# Eight-line gas panel for a clean-room wall

**Who and why**
- Process engineers must shut off, set and read eight gas lines beside their tool, on one open panel.
- Every line has a shut-off valve and a pressure gauge. Seven have a hand-set regulator.

**The lines**
- 1 to 4: utility nitrogen and dry air.
- 5 (low flow), 6 and 7: high-purity nitrogen, argon and helium. No air or moisture may seep in; helium leak at most 1e-9 mbar l/s.
- 8: vacuum to 2 bar, reduced upstream, no regulator.
- Lines 1 to 7: 10 bar supply; inlets and valves survive 30 bar.
- Outlets set from 0.5 to 6 bar, falling at most 1 bar at 250 l/min (line 5: 50 l/min).
- Lines are purged by vacuum.

**Use**
- No electric power. Read pressure to 0.5 bar, and to 0.2 bar on line 8.
- Gloved hands: 50 mm between neighbouring knobs; at most 50 N on any lever, or 2.5 N m on any round handle.
- A careless 120 N on any lever, or a 60 N knock on a gauge, does no damage.
- Valve positions show from the front. Utility and purity lines can't be confused.
- One line can be opened while the others run. Regulator wear parts change from the front, with the body left in its line.
- All outside surfaces wipe clean.

**Fit**
- Room: 1,450 wide, 1,200 high, 240 mm deep. At most 50 kg.
- Steel-faced wall takes 5.5 mm tapping screws, at most 100 N shear each.
- Pipes are butt-welded: 12.7 x 1.2 mm, line 5 6.35 x 0.9 mm. Supplies rise from the floor at the left; tool pipes drop through a 320 mm wide floor slot at the right.

**Business**
- 200 panels a year.
- Parts and labour near 6,000 euros.

---

**What governs the design**

The lines' gases may never mix, so there is no shared gas passage. Width, gloved hands and the floor slot settle the layout. Purity splits the lines into two families, and the cost aim keeps the dearer family to three lines.

**Decisions**

1. **One row of lines, with pipes arched to the right.**
   - Two rows of four would stack two 640 mm mounting plates, 1,280 mm high, over the 1,200 limit.
   - The pitch is 115 mm. The largest knobs are 57 mm, which leaves 58 mm between them. An 85 mm lever ends 30 mm short of the next line's axis.
   - Dropping each outlet beside its own line would spread them over 805 mm. Nested arches bring them to a 38 mm pitch: 7 x 38 + 12.7 = 279 mm, inside the slot.

2. **Two rails and eight separate trays.**
   - One 920 x 640 x 3 mm back plate would weigh 14 kg, and no line could be built or hung alone. A folded 2 mm tray weighs about 1 kg and hangs on two M10 bolts.
   - Rail (41), tray (15) and tube height (35) put every tube axis 91 mm off the wall.
   - At the right, a second rail on the first brings the pipe clamps forward to that plane.

3. **Ball valves on lines 1 to 4 and 8, diaphragm valves on 5 to 7.**
   - A ball valve is cheaper, but its stem turns in a PTFE packing, which air can pass. That rules it out for purity.
   - Diaphragm valves everywhere would add leaves, keyed pistons and covers to five lines that don't need them. Cost decides.
   - In the diaphragm valve, three domed steel leaves seal to the room and close on a PCTFE seat. They must lift by themselves under purge vacuum: on the large valve that pulls at most 0.1 MPa x 491 mm² = 49 N, against an estimated spring-back of 62 N.

4. **Joints follow the same split.** Utility lines use twin-ferrule fittings, and bonded seals at the regulators. Purity lines use welded glands with metal gaskets, so no polymer seals them to the room.

5. **One regulator trim in three bodies.**
   - All seven share poppet, seat, springs and adjusting screw: 1,400 sets a year instead of three small batches.
   - The range spring gives 590 N. Less 40 N for the poppet spring and 38 N for the supply on the seat, 512 / 720 mm² = 0.71 MPa, about 7 bar on lines 1 to 4, and 512 / 490 mm² = 1.04 MPa on lines 5 to 7.
   - Utility regulators lift 0.5 mm. Their spring then loses 57 x 0.5 = 28 N, or 0.4 bar on 720 mm²; on the smaller 490 mm² diaphragm it would be 0.6 bar. The purity regulators lift 0.35 and 0.25 mm, so the smaller one serves there.

6. **Bourdon gauges, as there is no power.**
   - A 9:1 gear turns 30 degrees of sector into 270 degrees of pointer. At a 3.8 mm tail, that needs 2.0 mm of tube travel.
   - Scales start at -1 bar, for purging. Line 8 has its own 2 bar gauge with a thinner tube; on the 11 bar dial, 0.2 bar would be only 4.5 degrees.
   - On lines 1 to 4 and 8 the gauge hangs on a 6.35 mm stub bored only 3 mm. A 60 N knock 85 mm out gives 5,100 / 23.9 mm³ = 213 MPa, against 380 MPa for cold-drawn bar. Ordinary 0.9 mm wall tube would see 275 MPa, more than annealed tube bears.

7. **Shapes that tell the lines apart.** Utility lines have levers and grey metal knobs. Purity lines have round handles and black knobs. A lever across the pipe means shut; a flag in a handle's window means open.

**How the pieces are made**

- *Rails, trays, risers:* 304 sheet, laser-cut and folded. This needs no press tools at 200 panels a year. Trays and risers are polished.
- *Ball valve bodies and gauge blocks:* investment cast 316L, 1,000 and 1,600 a year, machined where other parts fit.
- *Gauge tees on lines 1 to 4 and 8:* drop-forged 316L with drafted arms, the three ends turned.
- *Regulator and diaphragm valve bodies, glands, fittings:* turned and milled 316L, with nuts of 316. Bodies, glands and weld tees are polished.
- *Soft seats and packings:* turned PTFE and PCTFE.
- *Diaphragms:* hard-rolled 301 strip, pressed. It suits these inert gases; corrosive ones would need another alloy.
- *Gauge movement:* laser-cut brass on turned stainless shafts, with hobbed sector and pinion. Cases are spun.
- *Knobs and handles:* turned aluminium, except the black knobs, which are moulded ABS.

**Bought**

- Ferrules, gaskets, filters, bonded seals, strut clamps, channel nuts, end caps, rail covers, disc springs, hairsprings and screws.
- Six blanking caps and three dust caps lie on the lower rail.

**Order of assembly**

1. Slide nuts onto glands, and weld the glands to bodies, tees and tubes before any plastic goes in.
2. Build gauges, regulators and valves. Set each gauge's span, then its overload stop.
3. Join each line, screw on its risers, fix it to its tray and test it. Line 8 has no risers; tie it into its open middle support until step 5, or it falls out of the upright tray.
4. Screw the rails to the wall, slide in the channel nuts, and bolt on front rails and trays. Hold each tray up until both its bolts are tight, at 20 N m, so that both rails bear it. Snap in the rail covers.
5. Fit supply tubes and arches, innermost arch first, then close supports and clamps, with a short key behind line 5's gauge. Purge and retest.

**Check against the brief**

- *Room:* met. 1,305 mm wide over the first lever, 1,083 high, 212 deep.
- *Mass:* about 40 kg estimated; to be weighed.
- *Wall screws:* met, at 87 N. Were the long rails' screws 200 mm apart, one could hold two lines, about 86 N; with 120 N on a lever, and both rails sharing, that is (86 + 120) / 2 = 103 N. So they stand 100 mm apart, closer than the lines, and each holds at most one: (43 + 120) / 2 = 82 N. Line 1's bolt lies 7 mm outside the end screw, which adds 7%. Both rails share because each tray bolt, at 20 N m, grips with about 20 / (0.2 x 0.01) = 10,000 N and can't slip. There are 22 screws in all.
- *Pipe ends and floor slot:* met, 279 mm.
- *Knob spacing:* met between lines, 58 mm at the closest pair. But line 5's valve handle stands only 79 - 27.5 - 19 = 32 mm below its regulator's knob. If the buyer counts it as a knob, which is still to be asked, the gland between them must grow by 18 mm.
- *Hand effort:* estimated at 35 N on levers and 2 N m on round handles; to be tested.
- *120 N on a lever:* met in the direction it turns. The stop's contact sees 161 MPa. The stem takes the reaction, up to 1,070 N sideways on 37 mm², or 29 MPa in shear, and some 100 MPa in bending. The tube beside the valve sees 10,200 / 114 mm³ = 89 MPa from the couple, and some 45 MPa from the side force: 134 MPa in all, against 170 for annealed 316L. Whether the valve turns in its ferrules is to be tested. For a push toward the wall, the 3 mm lever sees 120 x 70 / 21 mm³ = 400 MPa. Ordinary 304 sheet, which the model still has, would bend, so it must be quarter-hard, with a yield of 515 MPa. The stop's weld may soften it nearby; to be tested.
- *60 N on a gauge:* met for strength. On line 5 the thin tube beside the tee could see up to 60 x 107 / 18.2 mm³ = 350 MPa, more than annealed tube bears. So two tube supports hold the tee's own arms to the tray, one on each side of its block; the arms are cut from cold-drawn bar, which bears 380 MPa. Whether a tee turns in its joints or supports is to be tested.
- *Setting range:* met by calculation, to about 7 bar, or the full supply on lines 5 to 7. With the knob out, the spring's 20 N are less than the 78 N that hold the poppet shut, so 0.5 bar can be set too.
- *Flow and pressure drop:* estimated near 0.5 bar; to be tested.
- *30 bar:* leaves estimated at 800 MPa at 35 bar, with a yield of 1,100; to be proof-tested, as are the ball valves and the regulators' inlets.
- *Purity, leak rate and vacuum purge:* to be tested.
- *Reading:* met for the marks, which stand every 0.25 bar, and every 0.1 bar on line 8. The dials still lack figures, and the gauges' own error is to be measured.
- *Valve position:* met. The flags are yellow, as a blue one could be misread in the two blue handles.
- *Telling lines apart:* met.
- *One line open while others run; regulator service from the front:* met. The lines share only the rails, and poppet, seat and diaphragm come out forward once the bonnet is off.
- *Wiping clean:* missed at the pipe clamps. Open channels and empty screw holes hold dust, so snap-in covers close the long rails between the trays, and tube supports fill the holes in the polished trays. The front rails are open, as are the last 3 and 12 mm of the long ones. They need covers that fit round sixteen hooked clamps and the end caps; their shape has to be worked out.
- *Cost:* not costed, which has to be done before release. Ball valves and ferrules on five lines, the shared trim and sheet work without press tools serve it.

**Trade-offs and open hazards**

- Line 8 has no regulator or relief valve. Its gauge would not survive 10 bar if the upstream reducer failed. Line 8 needs a vacuum-tight relief valve, vented out of the room and sized for the failed reducer's flow.
- A regulator seat that fails and passes 30 bar would permanently stretch the diaphragm, which must then be renewed. The gauge and tool would see that pressure too, so after the regulator lines 1 to 4 need vacuum-tight relief valves, and lines 5 to 7 metal bursting discs that bear vacuum and the full 10 bar supply. Each vents out of the room by its own pipe; sizes, cost and the pressure that the tools bear have to be worked out.
- Renewing a ball valve's seats means taking its line apart.

The relief devices, the covers round the clamps, the levers' harder sheet and the dials' figures aren't in the model below yet, and hold up its release.

design.py (build123d, millimetres) builds the pieces and their assembly, and ends with product, the parts list, where each made piece names the folder of its shop programs. Its other words: bodies: what moves as one, the first standing still; joins: how the copies of a body hold; joints: a tree, each at 0 in the pose drawn; stops: copies that meet at the end of a range; loops: pins that close a linkage; couples: gears, screws, belts and cables; followers: pushed along until they touch; springs: their two ends; order: each copy with the way it comes from, and how far; show: about six seconds of the product at work; stands: false if it is held, hung or bolted down; mounted: what a wall, door or bench holds; part_of: the larger machine; yearly: how many are made in a year; spec: the ratings, loads, sizes and flows of such a product; drives: what moves each axis; tools: tool points with their payload. Part 1 of 4:

FILE: design.py
"""Wall-mounted gas valve panel: eight separate lines, each with a shut-off valve and a gauge, seven with a regulator."""

import math
from types import SimpleNamespace as Sizes

from build123d import *


# The wall is y = 0. A component has its origin on the tube's axis, Y along the flow (up) and Z out of the wall.

# ---- Rails: slotted strut 41 x 41
RAIL, RAIL_T, RAIL_MOUTH, RAIL_LIP = 41, 2, 22, 7.5
RAIL_CURL = (RAIL - RAIL_MOUTH) / 4  # outside radius of the lips
RAIL_Z = (120, 720)
# At the joint the trays' rail butts against the two short ones under the clamps
RAIL_JOINT, WALL_RAIL_L, SHORT_RAIL_L = 267, 900, 360
RAIL_LEFT = RAIL_JOINT - WALL_RAIL_L
SLOT_L, SLOT_W, SLOT_PITCH = 28, 14, 50
WALL_SCREW_X = tuple(range(50, WALL_RAIL_L, 100))  # from the rail's left end; closer than the lines, so that each holds one
SHORT_SCREW_X, FRONT_BOLT_X = (50, 300), (100, 250)
WALL_SCREW_HOLE = 6
CHANNEL_NUT = Sizes(l=36.6, w=20, t=8, groove=1, corner=6)
END_CAP = Sizes(t=2.5, plug=10, wall=2)
RAIL_COVER = Sizes(l=34.5, w=34, t=1, barb=0.7, nose=2)  # between two trays

# ---- Trays, risers and stand-offs
STICKS, STICK_X, STICK_PITCH = 8, -590, 115
SHEET_T, SHEET_R, RISER_CORNER = 2, 2, 3
TRAY_W, TRAY_L, TRAY_PAN, TRAY_H, TRAY_FLANGE = 80, 640, 560, 15, 14
TRAY_Z = sum(RAIL_Z) / 2
AXIS_H = 35  # tube axis over the tray's face
TUBE_Y = -(RAIL + TRAY_H + AXIS_H)
LABEL = Sizes(w=44, l=88, t=0.2, x=12, z=574)
CLEAR = {1.6: 1.8, 2: 2.2, 4: 4.5, 5: 5.5, 10: 11}  # clearance holes by screw size
CLINCH_NUT = Sizes(d=7.9, t=2, shank=5.4, shank_l=0.9)  # M4, behind the trays for the risers' screws
STANDOFF = Sizes(w=32, t=12, screws=22, cap=9, gap=0.5, tapped=9.5, recess=7.6, recess_depth=4)
STANDOFF_LOW, STANDOFF_MID, STANDOFF_TOP = 153, 419, 687
TEE_GRIPS = (-12, 12)  # stand-offs on the small weld tee's arms, from its middle; they take a knock on the gauge

# ---- Tubes
HALF_TUBE = Sizes(d=12.7, wall=1.2, bend=38)
QUARTER_TUBE = Sizes(d=6.35, wall=0.9, bend=14)
ARCH_TOP, ARCH_PITCH = 1077, 40
DROP_X, DROP_PITCH = 587, 38
NIPPLE_L = 70

# ---- Strut clamps: a strap hooked on the lower lip, whose screw presses the tube between two saddles
# The drop is how far the strap's middle lies under the rail's
STRAP = Sizes(inside=16, t=1.5, l=25, top=29, drop=9.5, hook=6.5, hook_h=6, collar=8, collar_h=4)
SADDLE = Sizes(w=15.6, back=3.5, clip=4, clip_h=6, rim=2.5)
CLAMP_SCREW_L = 35
RAIL_FACE = 2 * RAIL + TUBE_Y  # the front rail's face, from the tube's axis

BLANKING_CAPS = ((367, -17, 0), (399, -22, 30), (427, -16, 30), (454, -32, 30), (482, -17, 30), (538, -18, 15))
DUST_CAP = Sizes(x=308, y=-19, d=22, rim=25, h=16, wall=1, nest=7, count=3)

# ---- Twin-ferrule compression ends, 1/2 (3/4-20 UNEF) and 1/4 (7/16-20 UNF); lengths from the body's end face
HALF_GRIP = Sizes(name="large", tube=12.7, thread=19.05, pitch=1.27, threaded=10, neck=12, depth=12.7, bore=10.4, cone=4.2,
                  ferrule=16.6, front=2.4, back=4.6, af=22.2, skirt=7.3, hexagon=7.2, nut=10.2, collar=18.5)
QUARTER_GRIP = Sizes(name="small", tube=6.35, thread=11.11, pitch=1.27, threaded=7.5, neck=9.5, depth=7.8, bore=4.8, cone=2.8,
                     ferrule=9, front=2, back=4, af=14.3, skirt=5.3, hexagon=6.2, nut=7.4, collar=11.5)
FERRULE_TAPER = math.tan(math.radians(20))
TEE = Sizes(run=26, branch=28, barrel=22, boss=21, pads=23, pad_l=17, pad_z=(-7, 13))

# ---- Pipe threads
PORT_THREAD = Sizes(name="G3/8", d=16.66, pitch=1.337, ring=(23.8, 17.3), ring_t=2)  # stud end and port to ISO 1179, bonded seal
PLUG_THREAD = Sizes(name="G1/8", d=9.73, pitch=0.907, ring=(15.9, 10.4), ring_t=2)  # plug to DIN 908, bonded seal
GAUGE_THREAD = Sizes(name="G1/4", d=13.16, pitch=1.337, ring=(9.5, 5.2), ring_t=1.5)  # gauge connection to EN 837-1
CONNECTOR = Sizes(l=43, band=10.8, stud=12, collar=21.8, hexagon=21, end=60)
ADAPTER = Sizes(stub=21, l=46, af=19, floor=34.5, recess=5.5, recess_l=10, bore=3)  # the thick stub bears 80 N on the gauge

# ---- Face seals, 1/2 (7/8-14 UNF) and 1/4 (9/16-18 UNF); lengths from the bead's top
HALF_SEAL = Sizes(name="large", tube=HALF_TUBE, thread=22.23, pitch=1.814, bore=10.2, bead=14.5, head=18.8, collar=20, shoulder=5,
                  neck=15.2, nose=19.4, back_bore=15.5, gland=38, short_gland=32, af=27, nut=22.4, mouth=14.2, male_af=23.8,
                  male_hexagon=19, male=25.5, gasket=(19.8, 11.2), tee_block=18, tee_run=21.5)
QUARTER_SEAL = Sizes(name="small", tube=QUARTER_TUBE, thread=14.29, pitch=1.411, bore=4.6, bead=7.85, head=11.4, collar=12.65,
                     shoulder=4.8, neck=8.9, nose=12.2, back_bore=9.1, gland=30, short_gland=22, af=19.05, nut=20.6, mouth=12.7,
                     male_af=15.9, male_hexagon=15.7, male=22.8, gasket=(11.9, 5.6), tee_block=11, tee_run=22.5)
BEAD_H, BEAD_W, GASKET_T, LEAK_HOLE = 0.4, 1.6, 0.7, 1.6
WELD_TEE_BRANCH = Sizes(d=QUARTER_SEAL.neck, l=15, gland=28)  # thick enough for a knock of 90 N on the gauge

# ---- Ball valve
BALL_BODY = Sizes(af=27, top=16, bottom=-20, outlet=28, inlet=42, boss=16, boss_top=14.6)
STOP_LUG = Sizes(turn=90, arc=40, inner=9.3, top=16.4, ring_t=2.5)  # cast beside the boss; the ring under the lever meets it
BALL = Sizes(d=18, bore=9, edge=0.4, slot=3, slot_floor=6.3, cavity=19, seat_face=6.3, seat_back=9.5)
# Screwed home by the draw, the end squeezes the body seal by 12% and each seat by 0.15; it stands finger-tight here
BALL_END = Sizes(thread=22, pitch=1, ledge=10.5, shoulder=13, seal=20.8, draw=0.3, af=25)
BALL_STEM = Sizes(d=9, foot=6.5, collar_z=9.1, shoulder=16.7, top=24.5, thread=8, pitch=1.25, flats=5)
# Upward from the stem's collar: thrust washer, the body's web (from its roof to the box's floor), packing, follower, disc springs
PACKING = Sizes(d=12, recess=12.4, washer_z=10, roof=10.5, floor=11.8, follower_z=13.8, springs_z=15)
DISC_SPRING = Sizes(d=18, bore=9.2, t=0.7, h=0.85)  # DIN 2093 B 18, 1.2 high when free: 500 N, or 10 MPa on the packing
# 35 N on the grip turn the ball at 35 bar. Lever and stop bear 150 N there.
LEVER = Sizes(t=3, r=4, w=14, eye=24, crank=(14.5, 26), rise=21.5, blade=29, swing=90, nut=4)
LOCK_WASHER = Sizes(d=15, bore=8.4, t=0.8)
LEVER_TURN = {1: 7}
GRIP = Sizes(start=20, lip=9, l=85, wall=1.5, swell=24, widest=22.5, widest_at=50, tip=12, edge=2)
LAST_VALVE_Z = 370

# ---- Diaphragm valves
# Half a turn shuts the large one (Cv 0.4), a third of a turn the small one (Cv 0.2), with 2 N m or 2100 N at most.
# sag: how far the shut diaphragm's middle lies under its rim. gallery: the width of the ring channel round the seat.
HALF_VALVE = Sizes(name="large", seal=HALF_SEAL, w=37, end=38.5, orifice=7, seat=13, chamber=25, diaphragm=27, stroke=0.75,
                   sag=0.2, thread=30, af=32, gallery=5, outlet=4.8, holes=((-9.9, -9.9), (9.9, 9.9)), riser=38, feet=64,
                   screws=((-26, 10), (26, -10)), handle="Blue handle", foil=0.15)
QUARTER_VALVE = Sizes(name="small", seal=QUARTER_SEAL, w=26, end=26, orifice=4, seat=10, chamber=18, diaphragm=20, stroke=0.5,
                      sag=0.05, thread=22, af=24, gallery=3, outlet=2.8, holes=((0, -7), (0, 7)), riser=26, feet=56,
                      screws=((-22.5, 6.5), (22.5, -6.5)), handle="Black handle", foil=0.1)
# The diaphragm is a stack of domed leaves, drawn free. In the open valve the piston presses it in by the preload. The leaves are
# stiff enough to lift off the seat by themselves with the line under vacuum. They stay under 800 MPa at 35 bar.
# 40 N m on the large bonnet, and 24 on the small one, press the cover's bead onto their rims with 230 MPa.
# spare: the stem's travel from shut to the cover, which ends the turn before the flag can come round to the window again
VALVE = Sizes(base=-16, floor=8.5, thread_z=12.5, bonnet_z=16, top=21, pitch=1, hexagon_top=28, hexagon_chamfer=15, neck=18,
              neck_top=36, vent_z=24.8, leaves=3, preload=0.05, bead=0.5, spare=0.35, outlet_turn=16, edge=1)
# The seat fills a groove, and stands proud of the metal lands inside and outside it. 2 N m squeeze the large one with 28 MPa and
# the small one with 39. Under a heavier hand the diaphragm comes down on the lands, with the seat still shut in and loaded.
VALVE_SEAT = Sizes(w=2.5, proud=0.25, squeeze=0.05)
STAKE = Sizes(lip=0.2, h=0.5, groove=0.4)  # a ring punch, so far outside the seat, drives the outer land over its shoulder
COVER_LUG = Sizes(w=4, z=13, turn=45, root=1.1)  # two, in keyways toward the body's corners
VALVE_STEM = Sizes(thread=10, pitch=1.5, foot=15.4, button=5.8, button_t=1.4, neck=3.6, flange=17, flange_z=18.6, collar=13.5,
                   collar_z=20.6, shoulder=26, d=8, handle_z=38, tip=6, tip_z=47, top=49.5, flat=0.8, flat_l=6)
PISTON = Sizes(d=14, z=11.4, face=3, crown=40, top=18.2, slot=6, slot_h=1.5, throat=4)  # its T-slot hangs on the stem's button
PISTON_KEY = Sizes(d=1.5, l=4, z=15.5, tip=8.4, slot=2, floor=13.4)  # a pin in the piston's side, and its slot in the cover
HANDLE = Sizes(d=38, skirt=30, top=50, edge=3, hub=19, screw=5, screw_z=43, screw_l=6, dish=12, outer_dish=17,
               dish_depth=2, lobes=8, scallop=1.2)
# The handles are hollow; while the valve is open, a flag on the bonnet stands behind the window
HANDLE_WINDOW = Sizes(r=12.5, w=5, turn=90, black_arc=36, blue_arc=50, groove=6, roof=47.5)
FLAG = Sizes(collar=22, z=33, top=46, chord=9)
MOUNT_DEPTH = 8  # M5 holes in the bases of valves and regulators

# ---- Regulators: one trim in three bodies
REGULATOR_Z = 356
INLET_RATING = 35  # bar, of regulators and valves
# bar at the inlets. The last line has no regulator: it carries vacuum, or gas that is reduced upstream to its gauge's range
SUPPLY, LOW_SUPPLY = 10, 2
REG = Sizes(base=-19, thread_z=13, top=22, lip_top=24.2, pitch=1, floor=18, seat_z=10, seat_top=12.5, seat=9, orifice=6.4,
            well=10, well_z=-4, outlet=6, outlet_y=12, holes=((-11.1, 0), (11.1, 0)))
# Keyed in the body's lip, it keeps the turning bonnet off the foil. Its land presses the seal; inside that, it backs the foil.
CLAMP_RING = Sizes(t=2.5, land=0.8, relief=0.3, backing=0.1, play=0.3, tabs=4, notch=6)
BONNET = Sizes(guide=26.5, guide_z=58, ceiling=74.5, hexagon_z=75.5, top=84.5, af=30, relief_w=2.5, vent=3.1, vent_z=50)
# Two diaphragms, of 720 and 490 mm2 effective area; bar: the outlet pressure with the knob fully in.
# Up to that pressure, and from the plate's stop to full lift, the stress in the foil stays at 850 MPa or less.
# pitch, wave and bend: of its convolutions. plate, face and crown: of the stop plate that lies on it.
LARGE_FOIL = Sizes(name="large", d=48, t=0.2, thread=54, chamber=41, pitch=4, wave=0.5, bend=2.5, plate=35, face=16, crown=0.6,
                   bar=7)
SMALL_FOIL = Sizes(name="small", d=38, t=0.15, thread=44, chamber=35, pitch=5.5, wave=0.6, bend=5, plate=30, face=14, crown=0.4,
                   bar=10.5)
# inset: from the chamber's wall. The foil's middle stands a dome above its rim, so that it works through flat without stretching.
WAVE = Sizes(count=2, inset=2.5, dome=0.4)
# Fully lifted, their poppets pass Cv 0.4, 0.25 and 0.15; the outlet has then fallen about 1 bar under its setting.
# hollow: the bonnet's bore under its guide, as (diameter, up to).
LARGE_REG = Sizes(name="large", d=60, port=27, bore=7, foil=LARGE_FOIL, lift=0.5, skirt=64, skirt_top=39, neck=39, neck_z=44,
                  blend=2, relief=0.7, hollow=((32, BONNET.guide_z),), knob="Grey", knob_top=121, plug=27, seal=None)
MEDIUM_REG = Sizes(name="medium", d=50, port=23, bore=7, foil=SMALL_FOIL, lift=0.35, skirt=50, skirt_top=32, neck=36, neck_z=44,
                   blend=8, relief=0, hollow=(), knob="Lobed", knob_top=115, plug=44, seal=HALF_SEAL)
SMALL_REG = Sizes(name="small", d=50, port=23, bore=4, foil=SMALL_FOIL, lift=0.25, skirt=49, skirt_top=28, neck=34, neck_z=31,
                  blend=1.5, relief=0.7, hollow=(), knob="Round", knob_top=119, plug=31, seal=QUARTER_SEAL)
WELD_STUB = 7  # of tube size, on the ports that glands are welded to; the orbital head clamps on it
PORT_FLOOR = 12.5
SIDE_PORT = Sizes(face=28.5, spot=17, floor=18, passage=3)
PORT_PLUG = Sizes(l=8, collar=14, collar_t=3, key=5, key_depth=5)
SCREEN = Sizes(d=9, t=1, y=10.5, hole=1.1, pitch=1.4)  # in the large body; the others have a filter gasket in their inlet
FLAT_SEAL = Sizes(d=11.9, bore=8.4, t=0.5)  # soft nickel, under the seat's holder; it also shuts the seat in
# guided: the top of its recess in the body. 14 N m on the retainer press its narrow foot into the seal with 150 MPa.
HOLDER = Sizes(d=12, foot=11, z=REG.seat_z + FLAT_SEAL.t, guided=12, top=13.5, bore=6.8)
RETAINER = Sizes(thread=14, pitch=1, nose=11.8, af=12, top=20.5, flare=10)
DAMPER = Sizes(d=7, l=5, pit=4.5)
# gap: between the shut poppet's tip and the foil; it takes up the scatter of the trim and the bedding of the seat
POPPET = Sizes(foot=-9, guide=4, head=7.5, head_z=7, stem=3, cone=130, gap=0.3, land=0.3, vent=0.6, vent_l=7)
POPPET_SPRING = Sizes(wire=1.1, d=7.4, coils=5, free=15, l=POPPET.head_z - REG.well_z)  # 40 N on the shut poppet
STOP_PLATE = Sizes(t=2.6, spigot=16, spigot_h=5, play=0.1)
# Its ends are ground to length within 0.3. With the knob out it presses with 20 N; the poppet opens only about a turn
# further in, or a turn and a half with the supply on.
RANGE_SPRING = Sizes(wire=3.8, d=24, coils=4.5, free=44.6, l=44, newtons=590)  # 57 N/mm; its force with the knob fully in
CLAMP_RING_TOP = REG.top + LARGE_FOIL.t + CLAMP_RING.t
DOME_Z = REG.top + WAVE.dome  # under the foil's middle
RANGE_SPRING_Z = DOME_Z + LARGE_FOIL.t + STOP_PLATE.t
BUTTON = Sizes(d=26.3, t=3, z=RANGE_SPRING_Z + RANGE_SPRING.l, dimple=1)
ADJUSTER = Sizes(thread=10, pitch=1, turns=10, collar=13, collar_t=1.5, tip=5, top=111, slot=1.5)
INSERT = Sizes(d=18, l=10, flange=21, flange_t=1.5, z=BONNET.top + ADJUSTER.turns * ADJUSTER.pitch)
KNOB = Sizes(wall=2.5, roof=1.8, well=25, rib=1, draft=1, corner=1.2, root=0.7, step=0.4)
GREY_KNOB = Sizes(d=53, skirt=45, skirt_z=66, waist_z=88, edge=1.5, flutes=6, flute=17, depth=2.7, blend=3, room=42.5)
LOBED_KNOB = Sizes(d=57, skirt=42, skirt_z=81, waist_z=99, edge=3, flutes=8, flute=30, depth=2.6, blend=4, room=38)
ROUND_KNOB = Sizes(d=55, skirt=40, skirt_z=81, waist_z=101, edge=5, flutes=6, flute=16, depth=2, blend=6, room=37)
KNOB_TURN = (-8, 212, 218, 154, 38, 6, 0)
PLUG = Sizes(t=1.5, sunk=0.3, spigot=4.5, bore=20)
PLUG_RING = Sizes(bore=22, cord=1.5, z=-3.7, root=22.5, groove=2)  # holds the metal plug, squeezed by 17%
HOOK = Sizes(r=12.1, w=2.2, t=1, arm=6, barb=0.75, nose=2.3, slot=(3.4, 3.4), slot_r=13.5)  # the slot is in the knob
PRY_NOTCH = Sizes(d=2.5, r=14)  # beside the grey knob's plug
REG_RISER = Sizes(w=52, top=52, feet=86, screws=[(x, y) for x in (-35, 35) for y in (-17, 17)])

# ---- Bourdon gauges, from the back of the case
CASE = Sizes(d=53, rim=57, t=0.5, step_z=17.5, h=27.5, r=1)
BEZEL = Sizes(rolled=1.8, opening=50, narrow_opening=52)
WINDOW = Sizes(d=54, t=2, z=26.5)
WINDOW_RING = Sizes(bore=52, squeeze=0.2, nip=0.8)  # drawn free: 17% over its room beside the window, and 10% under it
DIAL = Sizes(d=55, t=0.6, z=19, hole=3, start=225, sweep=270, line=0.3, deep=0.3)
BAR_SCALE = Sizes(bar=1, r=17, short=15.5, long=14.5)  # its unit, and the radii at which its ticks begin and end
PSI_SCALE = Sizes(bar=0.069, r=17.5, short=19.5, long=21)
# Both kinds read from -1 bar to their top; over that span the tip of either tube moves 2 mm, and the pointer 270 degrees.
# Each scale's ticks are given by their step, and by how many steps lie between the long ones.
LINE_GAUGE = Sizes(top=11, ticks=((BAR_SCALE, 0.25, 4), (PSI_SCALE, 5, 4)), wall=0.2, tube="Bourdon tube",
                   dial="Dial", pointer="Pointer", bezel="Bezel")
LOW_GAUGE = Sizes(top=LOW_SUPPLY, ticks=((BAR_SCALE, 0.1, 5), (PSI_SCALE, 1, 5)), wall=0.1, tube="Bourdon tube low range",
                  dial="Dial low range", pointer="Plain pointer", bezel="Narrow bezel")
BLOW_OUT = Sizes(at=(16, -11), hole=6, flange=9, t=1, barb=7, vent=1)  # in the back of the case
DIAL_SCREWS = ((-4, -12), (4, -12))
GAUGE_BLOCK = Sizes(left=-9, right=7, top=9, bottom=-15, arm=6, arm_root=-16.5, arm_end=-23, h=10, boss=12, boss_l=7, bore=3,
                    passage=2, feed=1.2, plug_l=2, tapped=4)
SOCKET = Sizes(l=25, spigot=5, spigot_l=2, nose=9.5, nose_l=2, shoulder=13, square=14, face_seal_l=27)
# Socket and boss are bored out to a tube's wall, for a butt weld right through; 90 N on the gauge give 40 MPa in it.
# The socket's cuff laps over the boss, centres it, and melts into the seam.
GAUGE_WELD = Sizes(bore=10, depth=2.5, stub=3, cuff=12.8, lap=0.7, edge=0.2)
# Its straight legs stand in pockets of block and tip. At the top of the scale it bears 300 MPa, or 150 in the low range.
BOURDON = Sizes(r=19, w=7, t=2.2, corner=1.05, leg=1.5, arc=250, pivot=168, z=5.5, x=-GAUGE_BLOCK.arm / 2)
TIP = Sizes(w=4, l=4, foot=1.1, tapped=3.2)
# The overload stop swings on a pillar, by 1.4 or more either way at the tip. Once the span is set, and with the pointer so many
# degrees past the scale, it is pushed against the tip and clamped through its slot; it then holds 40 N, and 35 bar give 10 N.
OVERLOAD = Sizes(past=25, l=24, arm=4, screw=(4, 6), pad=5, slot_arc=9)
MODULE, PINION_TEETH, SECTOR_TEETH, SECTOR_CUT, SHIFT, BACKLASH, PRESSURE_ANGLE = 0.3, 10, 90, 15, 0.4, 0.02, 20
GAUGE_RATIO = SECTOR_TEETH / PINION_TEETH
# Its teeth stay in mesh from vacuum to the stop with the tube's tip 0.5 out of place either way
SECTOR = Sizes(bearing=-70, turn=100, tail=3.8, tail_turn=-130, span=0.5, z=13, t=1, hub=5, seat=1.5, collar=3, waist=11.8,
               waist_turn=15)
MOVEMENT = Sizes(t=1, gap=5, pivot=1.15, bearing=1.2, end_play=0.1, pillar=3.4, pillars=((-5, 5), DIAL_SCREWS[0]), edge=2.5)
PINION = Sizes(teeth_top=14.5, shank=2, tip=1, top=22.6)
LINK = Sizes(w=4.2, t=0.6, z=14.1, eye=2.5)
LINK_SCREW = Sizes(head=3.5, head_t=0.8, shoulder=2.45, thread=1.6, pitch=0.35, blank=1.37, neck=1.15, l=3.3, slot=0.4, nut=1.3)
HAIRSPRING = Sizes(z=14.9, h=0.4, t=0.06, start=1.3, pitch=0.95, turns=4, eye=0.4)  # a twentieth as stiff as the softer tube
POINTER = Sizes(z=22.5, t=0.5, l=21, tail=8.5, eye=4.6, hub=4, hub_t=0.8, hub_shank=2.4, hub_z=21.2, pipe=2, rivet=3.2,
                rivet_t=0.3)

PRESS = 0.02  # interference of a press fit
PLAY, CUT_PLAY = 0.1, 0.25  # clearance of a slip or running fit, and of one in a laser-cut hole
EDGE = 0.5  # broken edges
STOCK, FORGE_DRAFT = 1, 5  # on faces of a forging or casting that are machined; degrees
LEAD_IN = 0.3  # on what is pressed in
RUN_OUT = 1.6  # pitches of relief behind a thread, or of core hole under a tap
COARSE = {1.6: 0.35, 2: 0.4, 4: 0.7, 5: 0.8, 6: 1}  # pitch by screw size
DRILL_SLOPE = math.tan(math.radians(20))  # of a 140 degree point
UPWARD = (Align.CENTER, Align.CENTER, Align.MIN)


def polar(r, angle, centre=(0, 0)):
    return (centre[0] + r * math.cos(math.radians(angle)), centre[1] + r * math.sin(math.radians(angle)))


SECTOR_AT = polar(MODULE * (PINION_TEETH + SECTOR_TEETH) / 2, SECTOR.bearing)
PINION_TURN = SECTOR.bearing + 180 / PINION_TEETH + GAUGE_RATIO * (SECTOR.bearing + 180 - SECTOR.turn)  # in mesh with the sector
TAIL_PIN = polar(SECTOR.tail, SECTOR.turn + SECTOR.tail_turn, SECTOR_AT)
TIP_ANGLE = 270 - BOURDON.arc
TIP_PIN = polar(TIP.l / 2, TIP_ANGLE - 90, polar(BOURDON.r, TIP_ANGLE, (BOURDON.x, 0)))
# The tip of the uncurling tube moves square to the line from here
BOURDON_PIVOT = polar(BOURDON.r, BOURDON.pivot, (BOURDON.x, 0))


def bearing(start, end):
    return math.degrees(math.atan2(end[1] - start[1], end[0] - start[0]))


def uncurl(sweep):
    """Degrees by which the Bourdon tube opens while the pointer goes so far clockwise."""
    tail = polar(SECTOR.tail, SECTOR.turn + SECTOR.tail_turn + sweep / GAUGE_RATIO, SECTOR_AT)
    arm, reach, link = math.dist(BOURDON_PIVOT, TIP_PIN), math.dist(BOURDON_PIVOT, tail), math.dist(TIP_PIN, TAIL_PIN)
    between = math.degrees(math.acos((arm ** 2 + reach ** 2 - link ** 2) / (2 * arm * reach)))
    return round(bearing(BOURDON_PIVOT, tail) + between - bearing(BOURDON_PIVOT, TIP_PIN), 3)


# ---- The four kinds of stick: heights follow from the fittings' lengths
def ferrule_stick(tray, regulator, standoffs):
    between = NIPPLE_L - 2 * HALF_GRIP.depth
    valve_z = REGULATOR_Z - CONNECTOR.end - between - BALL_BODY.outlet if regulator else LAST_VALVE_Z
    tee_z = (REGULATOR_Z + CONNECTOR.end if regulator else valve_z + BALL_BODY.outlet) + between + TEE.run
    return Sizes(tray=tray, tube=HALF_TUBE, size="large", regulator=regulator, valve=None, valve_z=valve_z,
                 tee_z=tee_z, standoffs=standoffs, inlet_z=valve_z - BALL_BODY.inlet + HALF_GRIP.depth,
                 outlet_z=tee_z + TEE.run - HALF_GRIP.depth)


def bead_reach(regulator):
    """From a face-seal regulator's axis to its glands' beads."""
    return regulator.port + WELD_STUB + regulator.seal.short_gland


def face_seal_stick(tray, regulator, valve, standoffs, grips=()):
    seal = valve.seal
    reach, tee = bead_reach(regulator) + GASKET_T, seal.tee_run + seal.gland
    valve_z, tee_z = REGULATOR_Z - reach - valve.end, REGULATOR_Z + reach + tee
    return Sizes(tray=tray, tube=seal.tube, size=seal.name, regulator=regulator, valve=valve, valve_z=valve_z,
                 tee_z=tee_z, standoffs=(*standoffs, *[tee_z + y for y in grips]),
                 inlet_z=valve_z - valve.end - GASKET_T - seal.gland,
                 outlet_z=tee_z + tee + GASKET_T + seal.gland)


STICK_A = ferrule_stick("A", LARGE_REG, (STANDOFF_LOW, STANDOFF_TOP))
STICK_B = face_seal_stick("B", SMALL_REG, QUARTER_VALVE, (STANDOFF_LOW, STANDOFF_TOP), TEE_GRIPS)
STICK_C = face_seal_stick("C", MEDIUM_REG, HALF_VALVE, (STANDOFF_LOW, STANDOFF_TOP))
STICK_D = ferrule_stick("D", None, (STANDOFF_LOW, STANDOFF_MID, STANDOFF_TOP))
LINES = dict(enumerate([STICK_A] * 4 + [STICK_B] + [STICK_C] * 2 + [STICK_D], 1))


def stick_x(n):
    return STICK_X + (n - 1) * STICK_PITCH


def drop_x(n):
    return DROP_X - (n - 1) * DROP_PITCH


def arch_z(n):
    return ARCH_TOP - (n - 1) * ARCH_PITCH


# ======== Sketches that many pieces share
def outline(plane, *points):
    """A closed outline. (u, v, r) rounds that corner; (u, v, um, vm) is reached by an arc through (um, vm)."""
    with BuildSketch(plane) as sketch:
        with BuildLine():
            for a, b in zip(points, points[1:] + points[:1]):
                if len(b) == 4:
                    ThreePointArc(a[:2], b[2:], b[:2])
                elif math.dist(a[:2], b[:2]) > 1e-6:
                    Line(a[:2], b[:2])
        make_face()
        for u, v, r in (p for p in points if len(p) == 3):
            fillet(sketch.vertices().sort_by_distance((u, v, 0))[0], r)
    return sketch.sketch


def section(*points):
    """The half section of a piece that is turned about Z, as (radius, z)."""
    return outline(Plane.XZ, *points)


def steps(*rows):
    """Section points of diameters in a row, each given as (diameter, from, to)."""
    return [(d / 2, z) for d, *ends in rows for z in ends]


def halfway(span, rise):
    """How high an arc that starts level and rises so much over a span stands in its middle."""
    r = (span ** 2 + rise ** 2) / (2 * rise)
    return r - math.sqrt(r ** 2 - span ** 2 / 4)


def core(d, pitch):
    """The tap drill."""
    return round(20 * (d - pitch)) / 20


def run_out(pitch, start, end):
    """Where a thread that begins at start must stop, short of a shoulder or floor at end."""
    return end - math.copysign(RUN_OUT * pitch, end - start)


def screw_end(d, pitch, tip, shoulder):
    """Section points of an outside thread, from its chamfered tip to the end of its relief."""
    root, flank, end = d / 2 - 0.7 * pitch, math.copysign(0.7 * pitch, shoulder - tip), run_out(pitch, tip, shoulder)
    return [(root, tip), (d / 2, tip + flank), (d / 2, end), (root, end + flank / 2), (root, shoulder)]


def tapped_bore(d, pitch, mouth, floor, end=None):
    """Section points of a blind inside thread, from its chamfered mouth to the floor of its core hole."""
    way, end = math.copysign(1, floor - mouth), run_out(pitch, mouth, floor) if end is None else end
    return [(d / 2 + pitch / 4, mouth), (d / 2, mouth + way * pitch / 4), (d / 2, end), *steps((core(d, pitch), end, floor))]


def drilling(plane, d, depth, at=(0, 0)):
    """The room that a drill leaves under a plane, to the depth of its full diameter."""
    with BuildPart() as room:
        revolve(section((0, 0), *steps((d, 0, -depth)), (0, -depth - DRILL_SLOPE * d / 2)), Axis.Z)
    return plane * Pos(*at) * room.part


def tapped_holes(plane, d, depth, *places):
    """Blind holes under a plane, threaded to that depth and drilled two pitches deeper."""
    pitch = COARSE[d]
    with BuildPart() as room:
        add(drilling(Plane.XY, core(d, pitch), depth + 2 * pitch))
        extrude(discs(Plane.XY, d), -depth)
    return [plane * Pos(*at) * room.part for at in places]


def folded(plane, t, r, *middle):
    """The section of a sheet along its middle line, with the inside radius r at each bend."""
    ways = [math.atan2(b[1] - a[1], b[0] - a[0]) for a, b in zip(middle, middle[1:])]
    sides = {1: [], -1: []}
    for point, before, after in zip(middle, ways[:1] + ways, ways + ways[-1:]):
        bend = math.remainder(after - before, math.tau)
        for side, points in sides.items():
            corner = polar(side * t / 2 / math.cos(bend / 2), math.degrees(before + bend / 2) + 90, point)
            points.append((*corner, r if side * bend > 0 else r + t) if bend else corner)
    return outline(plane, *sides[1], *reversed(sides[-1]))


def discs(plane, d, *places):
    with BuildSketch(plane) as sketch:
        with Locations(*(places or [(0, 0)])):
            Circle(d / 2)
    return sketch.sketch


def level(z):
    return Plane.XY.offset(z)


def across_flow(y):
    return Plane.ZX.offset(y)


def underside(z):
    """Looks down; its Y is the piece's -Y."""
    return Plane((0, 0, z), (1, 0, 0), (0, 0, -1))


def port_face(y):
    """Looks outward along the flow."""
    return Plane((0, y, 0), (1, 0, 0), (0, math.copysign(1, y), 0))


def hexagon_blank(af, z0, z1, angle=30):
    """Section points of the chamfered round that a hexagon is milled from."""
    flat, corner = af / 2 - 0.2, af / math.sqrt(3) - 0.1
    rise = (corner - flat) * math.tan(math.radians(angle))
    return [(flat, z0), (corner, z0 + rise), (corner, z1 - rise), (flat, z1)]


def beyond_flats(af, z, sides=6):
    """What is milled away to leave six, four or two flats."""
    with BuildSketch(level(z)) as sketch:
        Circle(2 * af)
        if sides == 6:
            RegularPolygon(af / 2, sides, major_radius=False, mode=Mode.SUBTRACT)
        else:
            Rectangle(af, af if sides == 4 else 5 * af, mode=Mode.SUBTRACT)
    return sketch.sketch


def hexagon_socket(af, z):
    with BuildSketch(level(z)) as sketch:
        RegularPolygon(af / 2, 6, major_radius=False)
    return sketch.sketch


def ring(outside, inside, z0, z1):
    with BuildPart() as part:
        revolve(section(*steps((outside, z0, z1), (inside, z1, z0))), Axis.Z)
    return part.part


# ======== Rails, trays and supports
def rail_section():
    side, mouth, curl = RAIL / 2, RAIL_MOUTH / 2, RAIL_CURL
    crown, lip = RAIL - curl, RAIL - RAIL_LIP
    return outline(Plane.YZ, (0, 0), (side, 0, 2 * RAIL_T), (side, crown), (mouth, crown, mouth + curl, RAIL), (mouth, lip),
                   (mouth + RAIL_T, lip), (mouth + RAIL_T, crown), (side - RAIL_T, crown, mouth + curl, RAIL - RAIL_T),
                   (side - RAIL_T, RAIL_T, RAIL_T), (0, RAIL_T))


def rail_slots(length):
    return [(SLOT_PITCH * (k + 0.5), 0) for k in range(length // SLOT_PITCH)]


def rail(length, hole, xs):
    """Slotted strut, with round holes for its own screws between the slots."""
    with BuildPart() as part:
        extrude(rail_section(), length)
        mirror(about=Plane.XZ)
        with BuildSketch():
            with Locations(*rail_slots(length)):
                SlotOverall(SLOT_L, SLOT_W)
        extrude(amount=RAIL_T, mode=Mode.SUBTRACT)
        extrude(discs(Plane.XY, hole, *[(x, 0) for x in xs]), RAIL_T, mode=Mode.SUBTRACT)
    return part.part


def make_wall_rail():
    return rail(WALL_RAIL_L, WALL_SCREW_HOLE, WALL_SCREW_X)


def make_short_wall_rail():
    return rail(SHORT_RAIL_L, WALL_SCREW_HOLE, SHORT_SCREW_X)


def make_front_rail():
    return rail(SHORT_RAIL_L, CLEAR[10], FRONT_BOLT_X)


def riser_screws(stick):
    """Where the risers' M4 screws stand on a tray."""
    places = [(y, REGULATOR_Z - TRAY_Z + x) for x, y in REG_RISER.screws] if stick.regulator else []
    return places + ([(x, stick.valve_z - TRAY_Z + y) for x, y in stick.valve.screws] if stick.valve else [])


def standoff_holes(stick):
    return [(side * STANDOFF.screws / 2, z - TRAY_Z) for z in sorted({STANDOFF_LOW, STANDOFF_TOP, *stick.standoffs})
            for side in (-1, 1)]


TRAY_FLAT = TRAY_W / 2 - SHEET_T - SHEET_R  # half the width between the side bends
TRAY_SIDE = TRAY_PAN / 2 - 4 * SHEET_T  # half the length of a side flange


def hat(top, feet, height):
    """The middle line of a hat section, from its outside sizes."""
    leg, low, high = (top - SHEET_T) / 2, SHEET_T / 2, height - SHEET_T / 2
    return (-feet / 2, low), (-leg, low), (-leg, high), (leg, high), (leg, low), (feet / 2, low)


def tray(stick):
    t, middle, side = SHEET_T, TRAY_H - SHEET_T / 2, (TRAY_W - SHEET_T) / 2
    with BuildPart() as part:
        extrude(folded(Plane.YZ, t, SHEET_R, *hat(TRAY_PAN, TRAY_L, TRAY_H)), TRAY_W / 2, both=True)
        corners = part.edges().filter_by(Axis.Z).group_by(Axis.Y)
        fillet(corners[0] + corners[-1], SHEET_R)
        with Locations((-TRAY_W / 2, 0), (TRAY_W / 2, 0)):  # bend reliefs at the ends of the side flanges
            Box(TRAY_W - 2 * TRAY_FLAT + t, 2 * (TRAY_SIDE + t), TRAY_H, align=UPWARD, mode=Mode.SUBTRACT)
        extrude(folded(Plane.XZ, t, SHEET_R, (-side, TRAY_H - TRAY_FLANGE), (-side, middle), (side, middle),
                       (side, TRAY_H - TRAY_FLANGE)), TRAY_SIDE, both=True)
        extrude(discs(Plane.XY, CLEAR[10], *[(0, z - TRAY_Z) for z in RAIL_Z]), t, mode=Mode.SUBTRACT)
        extrude(discs(Plane.XY, CLEAR[4], *standoff_holes(stick)), TRAY_H, mode=Mode.SUBTRACT)
        if stick.regulator:
            extrude(discs(Plane.XY, CLINCH_NUT.shank, *riser_screws(stick)), TRAY_H, mode=Mode.SUBTRACT)
    return part.part


def make_tray_a():
    return tray(STICK_A)


def make_tray_b():
    return tray(STICK_B)


def make_tray_c():
    return tray(STICK_C)


def make_tray_d():
    return tray(STICK_D)


def make_label():
    with BuildPart() as part:
        with BuildSketch():
            RectangleRounded(LABEL.w, LABEL.l, 1)
        extrude(amount=LABEL.t)
    return part.part


def riser(width, top, feet, height, screws, holes):
    """A hat section with its feet along X."""
    t = SHEET_T
    with BuildPart() as part:
        extrude(folded(Plane.XZ, t, SHEET_R, *hat(top, feet, height)), width / 2, both=True)
        corners = part.edges().filter_by(Axis.Z).group_by(Axis.X)
        fillet(corners[0] + corners[-1], RISER_CORNER)
        extrude(discs(Plane.XY, CLEAR[4], *screws), t, mode=Mode.SUBTRACT)
        extrude(discs(level(height), CLEAR[5], *holes), -t, mode=Mode.SUBTRACT)
    return part.part


def make_regulator_riser():
    return riser(REG_RISER.w, REG_RISER.top, REG_RISER.feet, AXIS_H + REG.base, REG_RISER.screws, [(y, x) for x, y in REG.holes])


def valve_riser(v):
    return riser(v.w, v.riser, v.feet, AXIS_H + VALVE.base, v.screws, v.holes)


def make_valve_riser_large():
    return valve_riser(HALF_VALVE)


def make_valve_riser_small():
    return valve_riser(QUARTER_VALVE)


STANDOFF_SCREWS = ((-STANDOFF.screws / 2, 0), (STANDOFF.screws / 2, 0))


def standoff(tube):
    with BuildPart() as part:
        with Locations((0, 0, -AXIS_H)):
            Box(STANDOFF.w, STANDOFF.t, AXIS_H - STANDOFF.gap / 2, align=UPWARD)
        extrude(discs(across_flow(0), tube.d), STANDOFF.t, both=True, mode=Mode.SUBTRACT)
        add(tapped_holes(level(-STANDOFF.gap / 2), 4, STANDOFF.tapped, *STANDOFF_SCREWS), mode=Mode.SUBTRACT)  # for the cap
        # For the screws from behind the tray
        add(tapped_holes(underside(-AXIS_H), 4, STANDOFF.tapped, *STANDOFF_SCREWS), mode=Mode.SUBTRACT)
    return part.part


def standoff_cap(tube):
    with BuildPart() as part:
        with Locations((0, 0, STANDOFF.gap / 2)):
            Box(STANDOFF.w, STANDOFF.t, STANDOFF.cap - STANDOFF.gap / 2, align=UPWARD)
        extrude(discs(across_flow(0), tube.d), STANDOFF.t, both=True, mode=Mode.SUBTRACT)
        with Locations(*[(x, y, STANDOFF.cap) for x, y in STANDOFF_SCREWS]):
            CounterBoreHole(CLEAR[4] / 2, STANDOFF.recess / 2, STANDOFF.recess_depth)
    return part.part


def make_standoff_large():
    return standoff(HALF_TUBE)


def make_standoff_small():
    return standoff(QUARTER_TUBE)


def make_standoff_cap_large():
    return standoff_cap(HALF_TUBE)


def make_standoff_cap_small():
    return standoff_cap(QUARTER_TUBE)


# ======== Tubes; their lower ends are square weld ends
def straight_tube(tube, length):
    return ring(tube.d, tube.d - 2 * tube.wall, 0, length)


def make_nipple():
    return straight_tube(HALF_TUBE, NIPPLE_L)


def make_supply_tube_a():
    return straight_tube(STICK_A.tube, STICK_A.inlet_z)


def make_supply_tube_b():
    return straight_tube(STICK_B.tube, STICK_B.inlet_z)


def make_supply_tube_c():
    return straight_tube(STICK_C.tube, STICK_C.inlet_z)


def make_supply_tube_d():
    return straight_tube(STICK_D.tube, STICK_D.inlet_z)


def arch(n):
    """From the top of stick n, up, across and down."""
    tube, start = LINES[n].tube, LINES[n].outlet_z
    rise, span = arch_z(n) - start, drop_x(n) - stick_x(n)
    with BuildPart() as part:
        with BuildLine(Plane.XZ):
            FilletPolyline((0, 0), (0, rise), (span, rise), (span, -start), radius=tube.bend)
        with BuildSketch():
            Circle(tube.d / 2)
            Circle(tube.d / 2 - tube.wall, mode=Mode.SUBTRACT)
        sweep()
    return part.part


def make_arch_1():
    return arch(1)


def make_arch_2():
    return arch(2)


def make_arch_3():
    return arch(3)


def make_arch_4():
    return arch(4)


def make_arch_5():
    return arch(5)


def make_arch_6():
    return arch(6)


def make_arch_7():
    return arch(7)


def make_arch_8():
    return arch(8)


# ======== Compression fittings
def grip_outside(g, end):
    """Section points of a compression end, from its thread relief to its end face."""
    root, crest = g.thread / 2 - 1, g.thread / 2
    return [(root, end - g.neck), (root, end - g.threaded), (crest, end - g.threaded + 1), (crest, end - 0.8), (crest - 0.8, end)]


def grip_inside(g, end):
    """Section points from the end face down the ferrule's cone to the shoulder that the tube bottoms on."""
    socket = (g.tube + PLAY) / 2
    return [(socket + g.cone * FERRULE_TAPER, end), (socket, end - g.cone), (socket, end - g.depth)]


def compression_nut(g):
    """Its thread is full to its end: for the 1.25 turns that swage the ferrules, and 0.9 turn more."""
    with BuildPart() as part:
        revolve(section(*hexagon_blank(g.af, -g.skirt, g.hexagon), (g.collar / 2, g.hexagon),
                        (g.collar / 2, g.nut - EDGE), (g.collar / 2 - EDGE, g.nut),
                        *steps((g.tube + 2 * PLAY, g.nut, g.back)),
                        *tapped_bore(g.thread, g.pitch, -g.skirt, g.back)[::-1]), Axis.Z)
        extrude(beyond_flats(g.af, -g.skirt), g.skirt + g.hexagon, mode=Mode.SUBTRACT)
    return part.part


def make_compression_nut_large():
    return compression_nut(HALF_GRIP)


def make_compression_nut_small():
    return compression_nut(QUARTER_GRIP)


def make_connector():
    """1/2 tube to G3/8 male; a band under the collar centres the gasket."""
    g, c, t = HALF_GRIP, CONNECTOR, PORT_THREAD
    with BuildPart() as part:
        revolve(section(*screw_end(t.d, t.pitch, 0, c.band), *steps((t.d, c.band, c.stud), (c.collar, c.stud, c.hexagon)),
                        *hexagon_blank(g.af, c.hexagon, c.l - g.neck), *grip_outside(g, c.l), *grip_inside(g, c.l),
                        *steps((g.bore, c.l - g.depth, 0))), Axis.Z)
        extrude(beyond_flats(g.af, 0), c.l, mode=Mode.SUBTRACT)
    return part.part


def tee_forging():
    """Round arms with pointed ends for the draft, and a pad for the spanner on each side."""
    t, slope, (low, high) = TEE, math.tan(math.radians(2 * FORGE_DRAFT)), TEE.pad_z
    run, shoulder, stub = t.run + STOCK, t.branch - QUARTER_GRIP.neck + STOCK, QUARTER_GRIP.thread + 2 * STOCK
    with BuildPart() as part:
        revolve(outline(Plane.XY, (0, -run - slope * t.barrel / 2), *steps((t.barrel, -run, run)),
                        (0, run + slope * t.barrel / 2)), Axis.Y)
        revolve(section((0, 0), (t.boss / 2, 0), (t.boss / 2, shoulder + 1, 2), (stub / 2, shoulder + 3, 3),
                        (stub / 2, t.branch + STOCK), (0, t.branch + STOCK + slope * stub / 2)), Axis.Z)
        for side in (-1, 1):
            with BuildSketch(Plane.YZ.offset(side * t.pads / 4)):
                with Locations((0, (low + high) / 2)):
                    RectangleRounded(t.pad_l, high - low, 4)
            extrude(amount=side * t.pads / 4, taper=FORGE_DRAFT)
    return part.part


def make_compression_tee():
    """1/2 run with a 1/4 branch to the gauge."""
    g, b, far = HALF_GRIP, QUARTER_GRIP, 2 * TEE.run
    run = [(far, TEE.run - g.neck), *grip_outside(g, TEE.run), *grip_inside(g, TEE.run), *steps((g.bore, TEE.run - g.depth, -1)),
           (0, -1), (0, far), (far, far)]
    with BuildPart() as part:
        add(tee_forging())
        for side in (-1, 1):
            revolve(outline(Plane.XY, *[(r, side * y) for r, y in run]), Axis.Y, mode=Mode.SUBTRACT)
        revolve(section((far, TEE.branch - b.neck), *grip_outside(b, TEE.branch), *grip_inside(b, TEE.branch),
                        *steps((b.bore, TEE.branch - b.depth, 0)), (0, 0), (0, far), (far, far)), Axis.Z, mode=Mode.SUBTRACT)
    return part.part


def make_gauge_adapter():
    """1/4 tube stub to G1/4 female."""
    a, tube, recess = ADAPTER, QUARTER_TUBE, ADAPTER.floor - ADAPTER.recess_l
    with BuildPart() as part:
        revolve(section((tube.d / 2 - LEAD_IN, 0), *steps((tube.d, LEAD_IN, a.stub - 1)), (tube.d / 2 + 1, a.stub),
                        *hexagon_blank(a.af, a.stub, a.l), *tapped_bore(GAUGE_THREAD.d, GAUGE_THREAD.pitch, a.l, a.floor),
                        *steps((a.recess, a.floor, recess), (a.bore, recess, 0))), Axis.Z)
        extrude(beyond_flats(a.af, 0), a.l, mode=Mode.SUBTRACT)
    return part.part


# ======== Face-seal fittings
def bead(s, bore):
    """Section points of the sealing face, from the bore outward over the round bead."""
    return [(bore / 2, BEAD_H), ((s.bead - BEAD_W) / 2, BEAD_H), ((s.bead + BEAD_W) / 2, BEAD_H, s.bead / 2, 0)]


def male_end(s, bore, length):
    """Section points of a fixed male end, from the bore to the end of its thread relief."""
    relief = length - RUN_OUT * s.pitch
    return [*bead(s, bore), *steps((s.nose, BEAD_H, s.shoulder)), (s.thread / 2, s.shoulder + (s.thread - s.nose) / 2),
            (s.thread / 2, relief), *steps((s.nose, relief, length))]


def gland(s, weld_end, length):
    with BuildPart() as part:
        revolve(section(*bead(s, s.bore), *steps((s.head, BEAD_H, s.shoulder - 1.8), (s.collar, s.shoulder - 1.8, s.shoulder),
                                                 (s.neck, s.shoulder, s.nut - s.mouth + 1),
                                                 (weld_end, s.nut - s.mouth + 2, length)), (s.bore / 2, length)), Axis.Z)
    return part.part


def female_nut(s):
    back = s.nut - s.mouth
    with BuildPart() as part:
        revolve(section(*hexagon_blank(s.af, -s.mouth, back), *steps((s.back_bore, back, s.shoulder)),
                        *tapped_bore(s.thread, s.pitch, -s.mouth, s.shoulder, 0)[::-1]), Axis.Z)
        extrude(beyond_flats(s.af, -s.mouth), s.nut, mode=Mode.SUBTRACT)
        extrude(discs(Plane.XZ, LEAK_HOLE, (0, s.shoulder / 2)), s.af, both=True, mode=Mode.SUBTRACT)  # leak-test holes
    return part.part


def male_nut(s):
    relief = s.male_hexagon - RUN_OUT * s.pitch
    with BuildPart() as part:
        revolve(section((s.nose / 2, s.shoulder),
                        *steps((s.thread, s.shoulder + (s.thread - s.nose) / 2, relief), (s.nose, relief, s.male_hexagon)),
                        *hexagon_blank(s.male_af, s.male_hexagon, s.male), *steps((s.back_bore, s.male, s.shoulder))), Axis.Z)
        extrude(beyond_flats(s.male_af, 0), s.male, mode=Mode.SUBTRACT)
    return part.part


def weld_tee(s):
    with BuildPart() as part:
        Box(s.tee_block, s.tee_block, s.tee_block)
        extrude(discs(across_flow(0), s.tube.d), s.tee_run, both=True)
        extrude(discs(level(0), WELD_TEE_BRANCH.d), WELD_TEE_BRANCH.l)
        extrude(discs(across_flow(0), s.bore), s.tee_run, both=True, mode=Mode.SUBTRACT)
        extrude(discs(level(0), QUARTER_SEAL.bore), WELD_TEE_BRANCH.l, mode=Mode.SUBTRACT)
    return part.part


def make_gland_large():
    return gland(HALF_SEAL, HALF_TUBE.d, HALF_SEAL.gland)


def make_gland_small():
    return gland(QUARTER_SEAL, QUARTER_TUBE.d, QUARTER_SEAL.gland)


def make_short_gland_large():
    return gland(HALF_SEAL, HALF_TUBE.d, HALF_SEAL.short_gland)


def make_short_gland_small():
    return gland(QUARTER_SEAL, QUARTER_TUBE.d, QUARTER_SEAL.short_gland)


def make_gauge_gland():
    return gland(QUARTER_SEAL, WELD_TEE_BRANCH.d, WELD_TEE_BRANCH.gland)


def make_female_nut_large():
    return female_nut(HALF_SEAL)


def make_female_nut_small():
    return female_nut(QUARTER_SEAL)


def make_male_nut_large():
    return male_nut(HALF_SEAL)


def make_male_nut_small():
    return male_nut(QUARTER_SEAL)


def make_weld_tee_large():
    return weld_tee(HALF_SEAL)


def make_weld_tee_small():
    return weld_tee(QUARTER_SEAL)


# ======== Ball valve
def stop_sector(start, end):
    """What lies between two angles under the rim of the lever's eye."""
    inner, outer, middle = STOP_LUG.inner, LEVER.eye / 2, (start + end) / 2
    return outline(Plane.XY, polar(outer, start), (*polar(outer, end), *polar(outer, middle)), polar(inner, end),
                   (*polar(inner, start), *polar(inner, middle)))

def ball_valve_block(stock=0):
    """The hexagon with the stem's boss and its stop lug; stock: what the casting has on the hexagon's ends."""
    b, lug = BALL_BODY, STOP_LUG
    low, high = b.bottom - stock, b.top + stock
    with BuildPart() as part:
        revolve(outline(Plane.XY, (0, low), *hexagon_blank(b.af, low, high), (0, high)), Axis.Y)
        extrude(Plane.XZ * beyond_flats(b.af, 0), b.inlet, both=True, mode=Mode.SUBTRACT)
        extrude(discs(level(0), b.boss), b.boss_top)
        extrude(stop_sector(lug.turn - lug.arc / 2, lug.turn + lug.arc / 2), lug.top)
    return part.part


def make_ball_valve_body():
    """The web between the collar's recess and the packing box holds the stem in."""
    b, g, e, box = BALL_BODY, HALF_GRIP, BALL_END, PACKING
    passage = outline(Plane.XY, (0, b.outlet), *grip_inside(g, b.outlet),
                      *steps((BALL.bore, b.outlet - g.depth, BALL.seat_back), (BALL.cavity, BALL.seat_back, -e.ledge)),
                      *tapped_bore(e.thread, e.pitch, b.bottom, -e.ledge)[::-1], (0, b.bottom))
    packing_box = section((0, b.boss_top), (box.d / 2 + LEAD_IN, b.boss_top),
                          *steps((box.d, b.boss_top - LEAD_IN, box.floor), (BALL_STEM.d, box.floor, box.roof),
                                 (box.recess, box.roof, 0)), (0, 0))
    with BuildPart() as part:
        add(ball_valve_block())
        revolve(outline(Plane.XY, (0, b.top), *grip_outside(g, b.outlet), (0, b.outlet)), Axis.Y)
        revolve(passage, Axis.Y, mode=Mode.SUBTRACT)
        revolve(packing_box, Axis.Z, mode=Mode.SUBTRACT)
    return part.part


def make_ball_valve_end():
    """Screws into the body's inlet side, and draws the seats onto the ball."""
    e, g, face, end = BALL_END, HALF_GRIP, BALL_END.draw - BALL_BODY.bottom, BALL_BODY.inlet
    with BuildPart() as part:
        revolve(section(*steps((BALL.cavity - PLAY, BALL.seat_back, e.shoulder)), *screw_end(e.thread, e.pitch, e.shoulder, face),
                        *hexagon_blank(e.af, face, end - g.neck), *grip_outside(g, end), *grip_inside(g, end),
                        *steps((BALL.bore, end - g.depth, BALL.seat_back))), Axis.Z)
        extrude(beyond_flats(e.af, 0), end, mode=Mode.SUBTRACT)
    return part.part


def ball(stock=0):
    """stock: what is left on the sphere for grinding."""
    r = BALL.d / 2 + stock
    mouth = math.sqrt(r ** 2 - BALL.bore ** 2 / 4)
    with BuildPart() as part:
        with BuildSketch() as half:
            add(outline(Plane.XY, (-mouth, BALL.bore / 2), (mouth, BALL.bore / 2, 0, r)))
            fillet(half.vertices(), BALL.edge)  # these edges wipe the seats
        revolve(axis=Axis.X)
        with Locations((0, 0, BALL.slot_floor)):  # the shut ball floats along this slot into its seat
            Box(BALL.slot, BALL.d, BALL.d, align=UPWARD, mode=Mode.SUBTRACT)
    return part.part


def make_ball():
    return ball()


def make_ball_seat():
    r = BALL.d / 2
    inner, outer = math.degrees(math.acos(BALL.bore / BALL.d)), math.degrees(math.asin(BALL.seat_face / r))
    with BuildPart() as part:
        revolve(section(*steps((BALL.cavity + 3 * PRESS, BALL.seat_face, BALL.seat_back - LEAD_IN)),
                        (BALL.cavity / 2 - LEAD_IN, BALL.seat_back), (BALL.bore / 2, BALL.seat_back), polar(r, inner),
                        (*polar(r, outer), *polar(r, (inner + outer) / 2))), Axis.Z)
    return part.part


def make_body_seal():
    return ring(BALL_END.seal, BALL.cavity - PLAY - 3 * PRESS, BALL_END.ledge, BALL_END.shoulder)


def make_thrust_washer():
    return ring(PACKING.d, BALL_STEM.d, PACKING.washer_z, PACKING.roof)


def make_ball_stem():
    """Put in from inside the body, it can't blow out. Its tang drives the ball, and its flats take the lever.
    Its thread is smaller than its sealing land, so that the packing passes over it untouched."""
    s, box, land = BALL_STEM, PACKING, BALL_STEM.d - PLAY / 2
    with BuildPart() as part:
        revolve(section((0, s.foot), *steps((land, s.foot, s.collar_z), (box.d, s.collar_z, box.washer_z),
                                            (land, box.washer_z, s.shoulder - EDGE)), ((land - LEAD_IN) / 2, s.shoulder),
                        *steps((s.thread, s.shoulder, s.top - EDGE)), (s.thread / 2 - EDGE, s.top), (0, s.top)), Axis.Z)
        extrude(beyond_flats(BALL.slot - PLAY, s.foot, 2), s.collar_z - s.foot, mode=Mode.SUBTRACT)
        extrude(beyond_flats(s.flats, s.shoulder, 2).rotate(Axis.Z, 90), s.top - s.shoulder, mode=Mode.SUBTRACT)
    return part.part


def make_stem_packing():
    return ring(PACKING.d + 3 * PRESS, BALL_STEM.d - PLAY / 2 - PRESS, PACKING.floor, PACKING.follower_z)


def make_packing_follower():
    return ring(PACKING.d - PLAY, BALL_STEM.d + PLAY, PACKING.follower_z, PACKING.springs_z)


def stem_eye():
    """The opening that takes the stem's flats."""
    with BuildSketch() as eye:
        Circle((BALL_STEM.thread + CUT_PLAY) / 2)
        Rectangle(LEVER.w, BALL_STEM.flats + CUT_PLAY, mode=Mode.INTERSECT)
    return eye.sketch


def make_lever_stop():
    """An open ring whose ends meet the body's lug a quarter turn apart. Welded under the lever, it spares the stem."""
    lug = STOP_LUG
    with BuildPart() as part:
        extrude(stop_sector(lug.turn + lug.arc / 2, 360 + lug.turn - lug.arc / 2 - LEVER.swing), lug.ring_t)
    return part.part


def grip_outline():
    g = GRIP
    neck, start = LEVER.w / 2 + g.wall, LEVER.crank[0] + LEVER.t
    with BuildSketch() as plan:
        add(outline(Plane.XY, (-start, 0), (-start, neck), (-g.swell, neck), (-g.l, g.tip / 2, -g.widest_at, g.widest / 2),
                    (-g.l, 0)))
        mirror(about=Plane.XZ)
        fillet(plan.vertices().group_by(Axis.X)[1], g.widest)
        fillet(plan.vertices().group_by(Axis.X)[0], g.tip / 2)
    return plan.sketch


def lever_outline(stretch=0):
    """stretch: how much longer the crank is in the flat."""
    with BuildSketch() as plan:
        with Locations((-stretch, 0)):
            add(grip_outline())
        offset(amount=-GRIP.wall)
        split(bisect_by=Plane.YZ.offset(-LEVER.blade - stretch), keep=Keep.BOTTOM)  # its shoulders key the grip
        Circle(LEVER.eye / 2)
        Rectangle(GRIP.widest_at + stretch, LEVER.w, align=(Align.MAX, Align.CENTER))
        add(stem_eye(), mode=Mode.SUBTRACT)
    return plan.sketch


# The lever's middle line from the side: eye, crank and handle
LEVER_LINE = [(x, LEVER.t / 2 + z)
              for x, z in ((GRIP.l, 0), (-LEVER.crank[0], 0), (-LEVER.crank[1], LEVER.rise), (-2 * GRIP.l, LEVER.rise))]


def make_lever():
    with BuildPart() as part:
        extrude(lever_outline(), LEVER.rise + LEVER.t)
        extrude(folded(Plane.XZ, LEVER.t, LEVER.r, *LEVER_LINE), LEVER.eye, both=True, mode=Mode.INTERSECT)
    return part.part
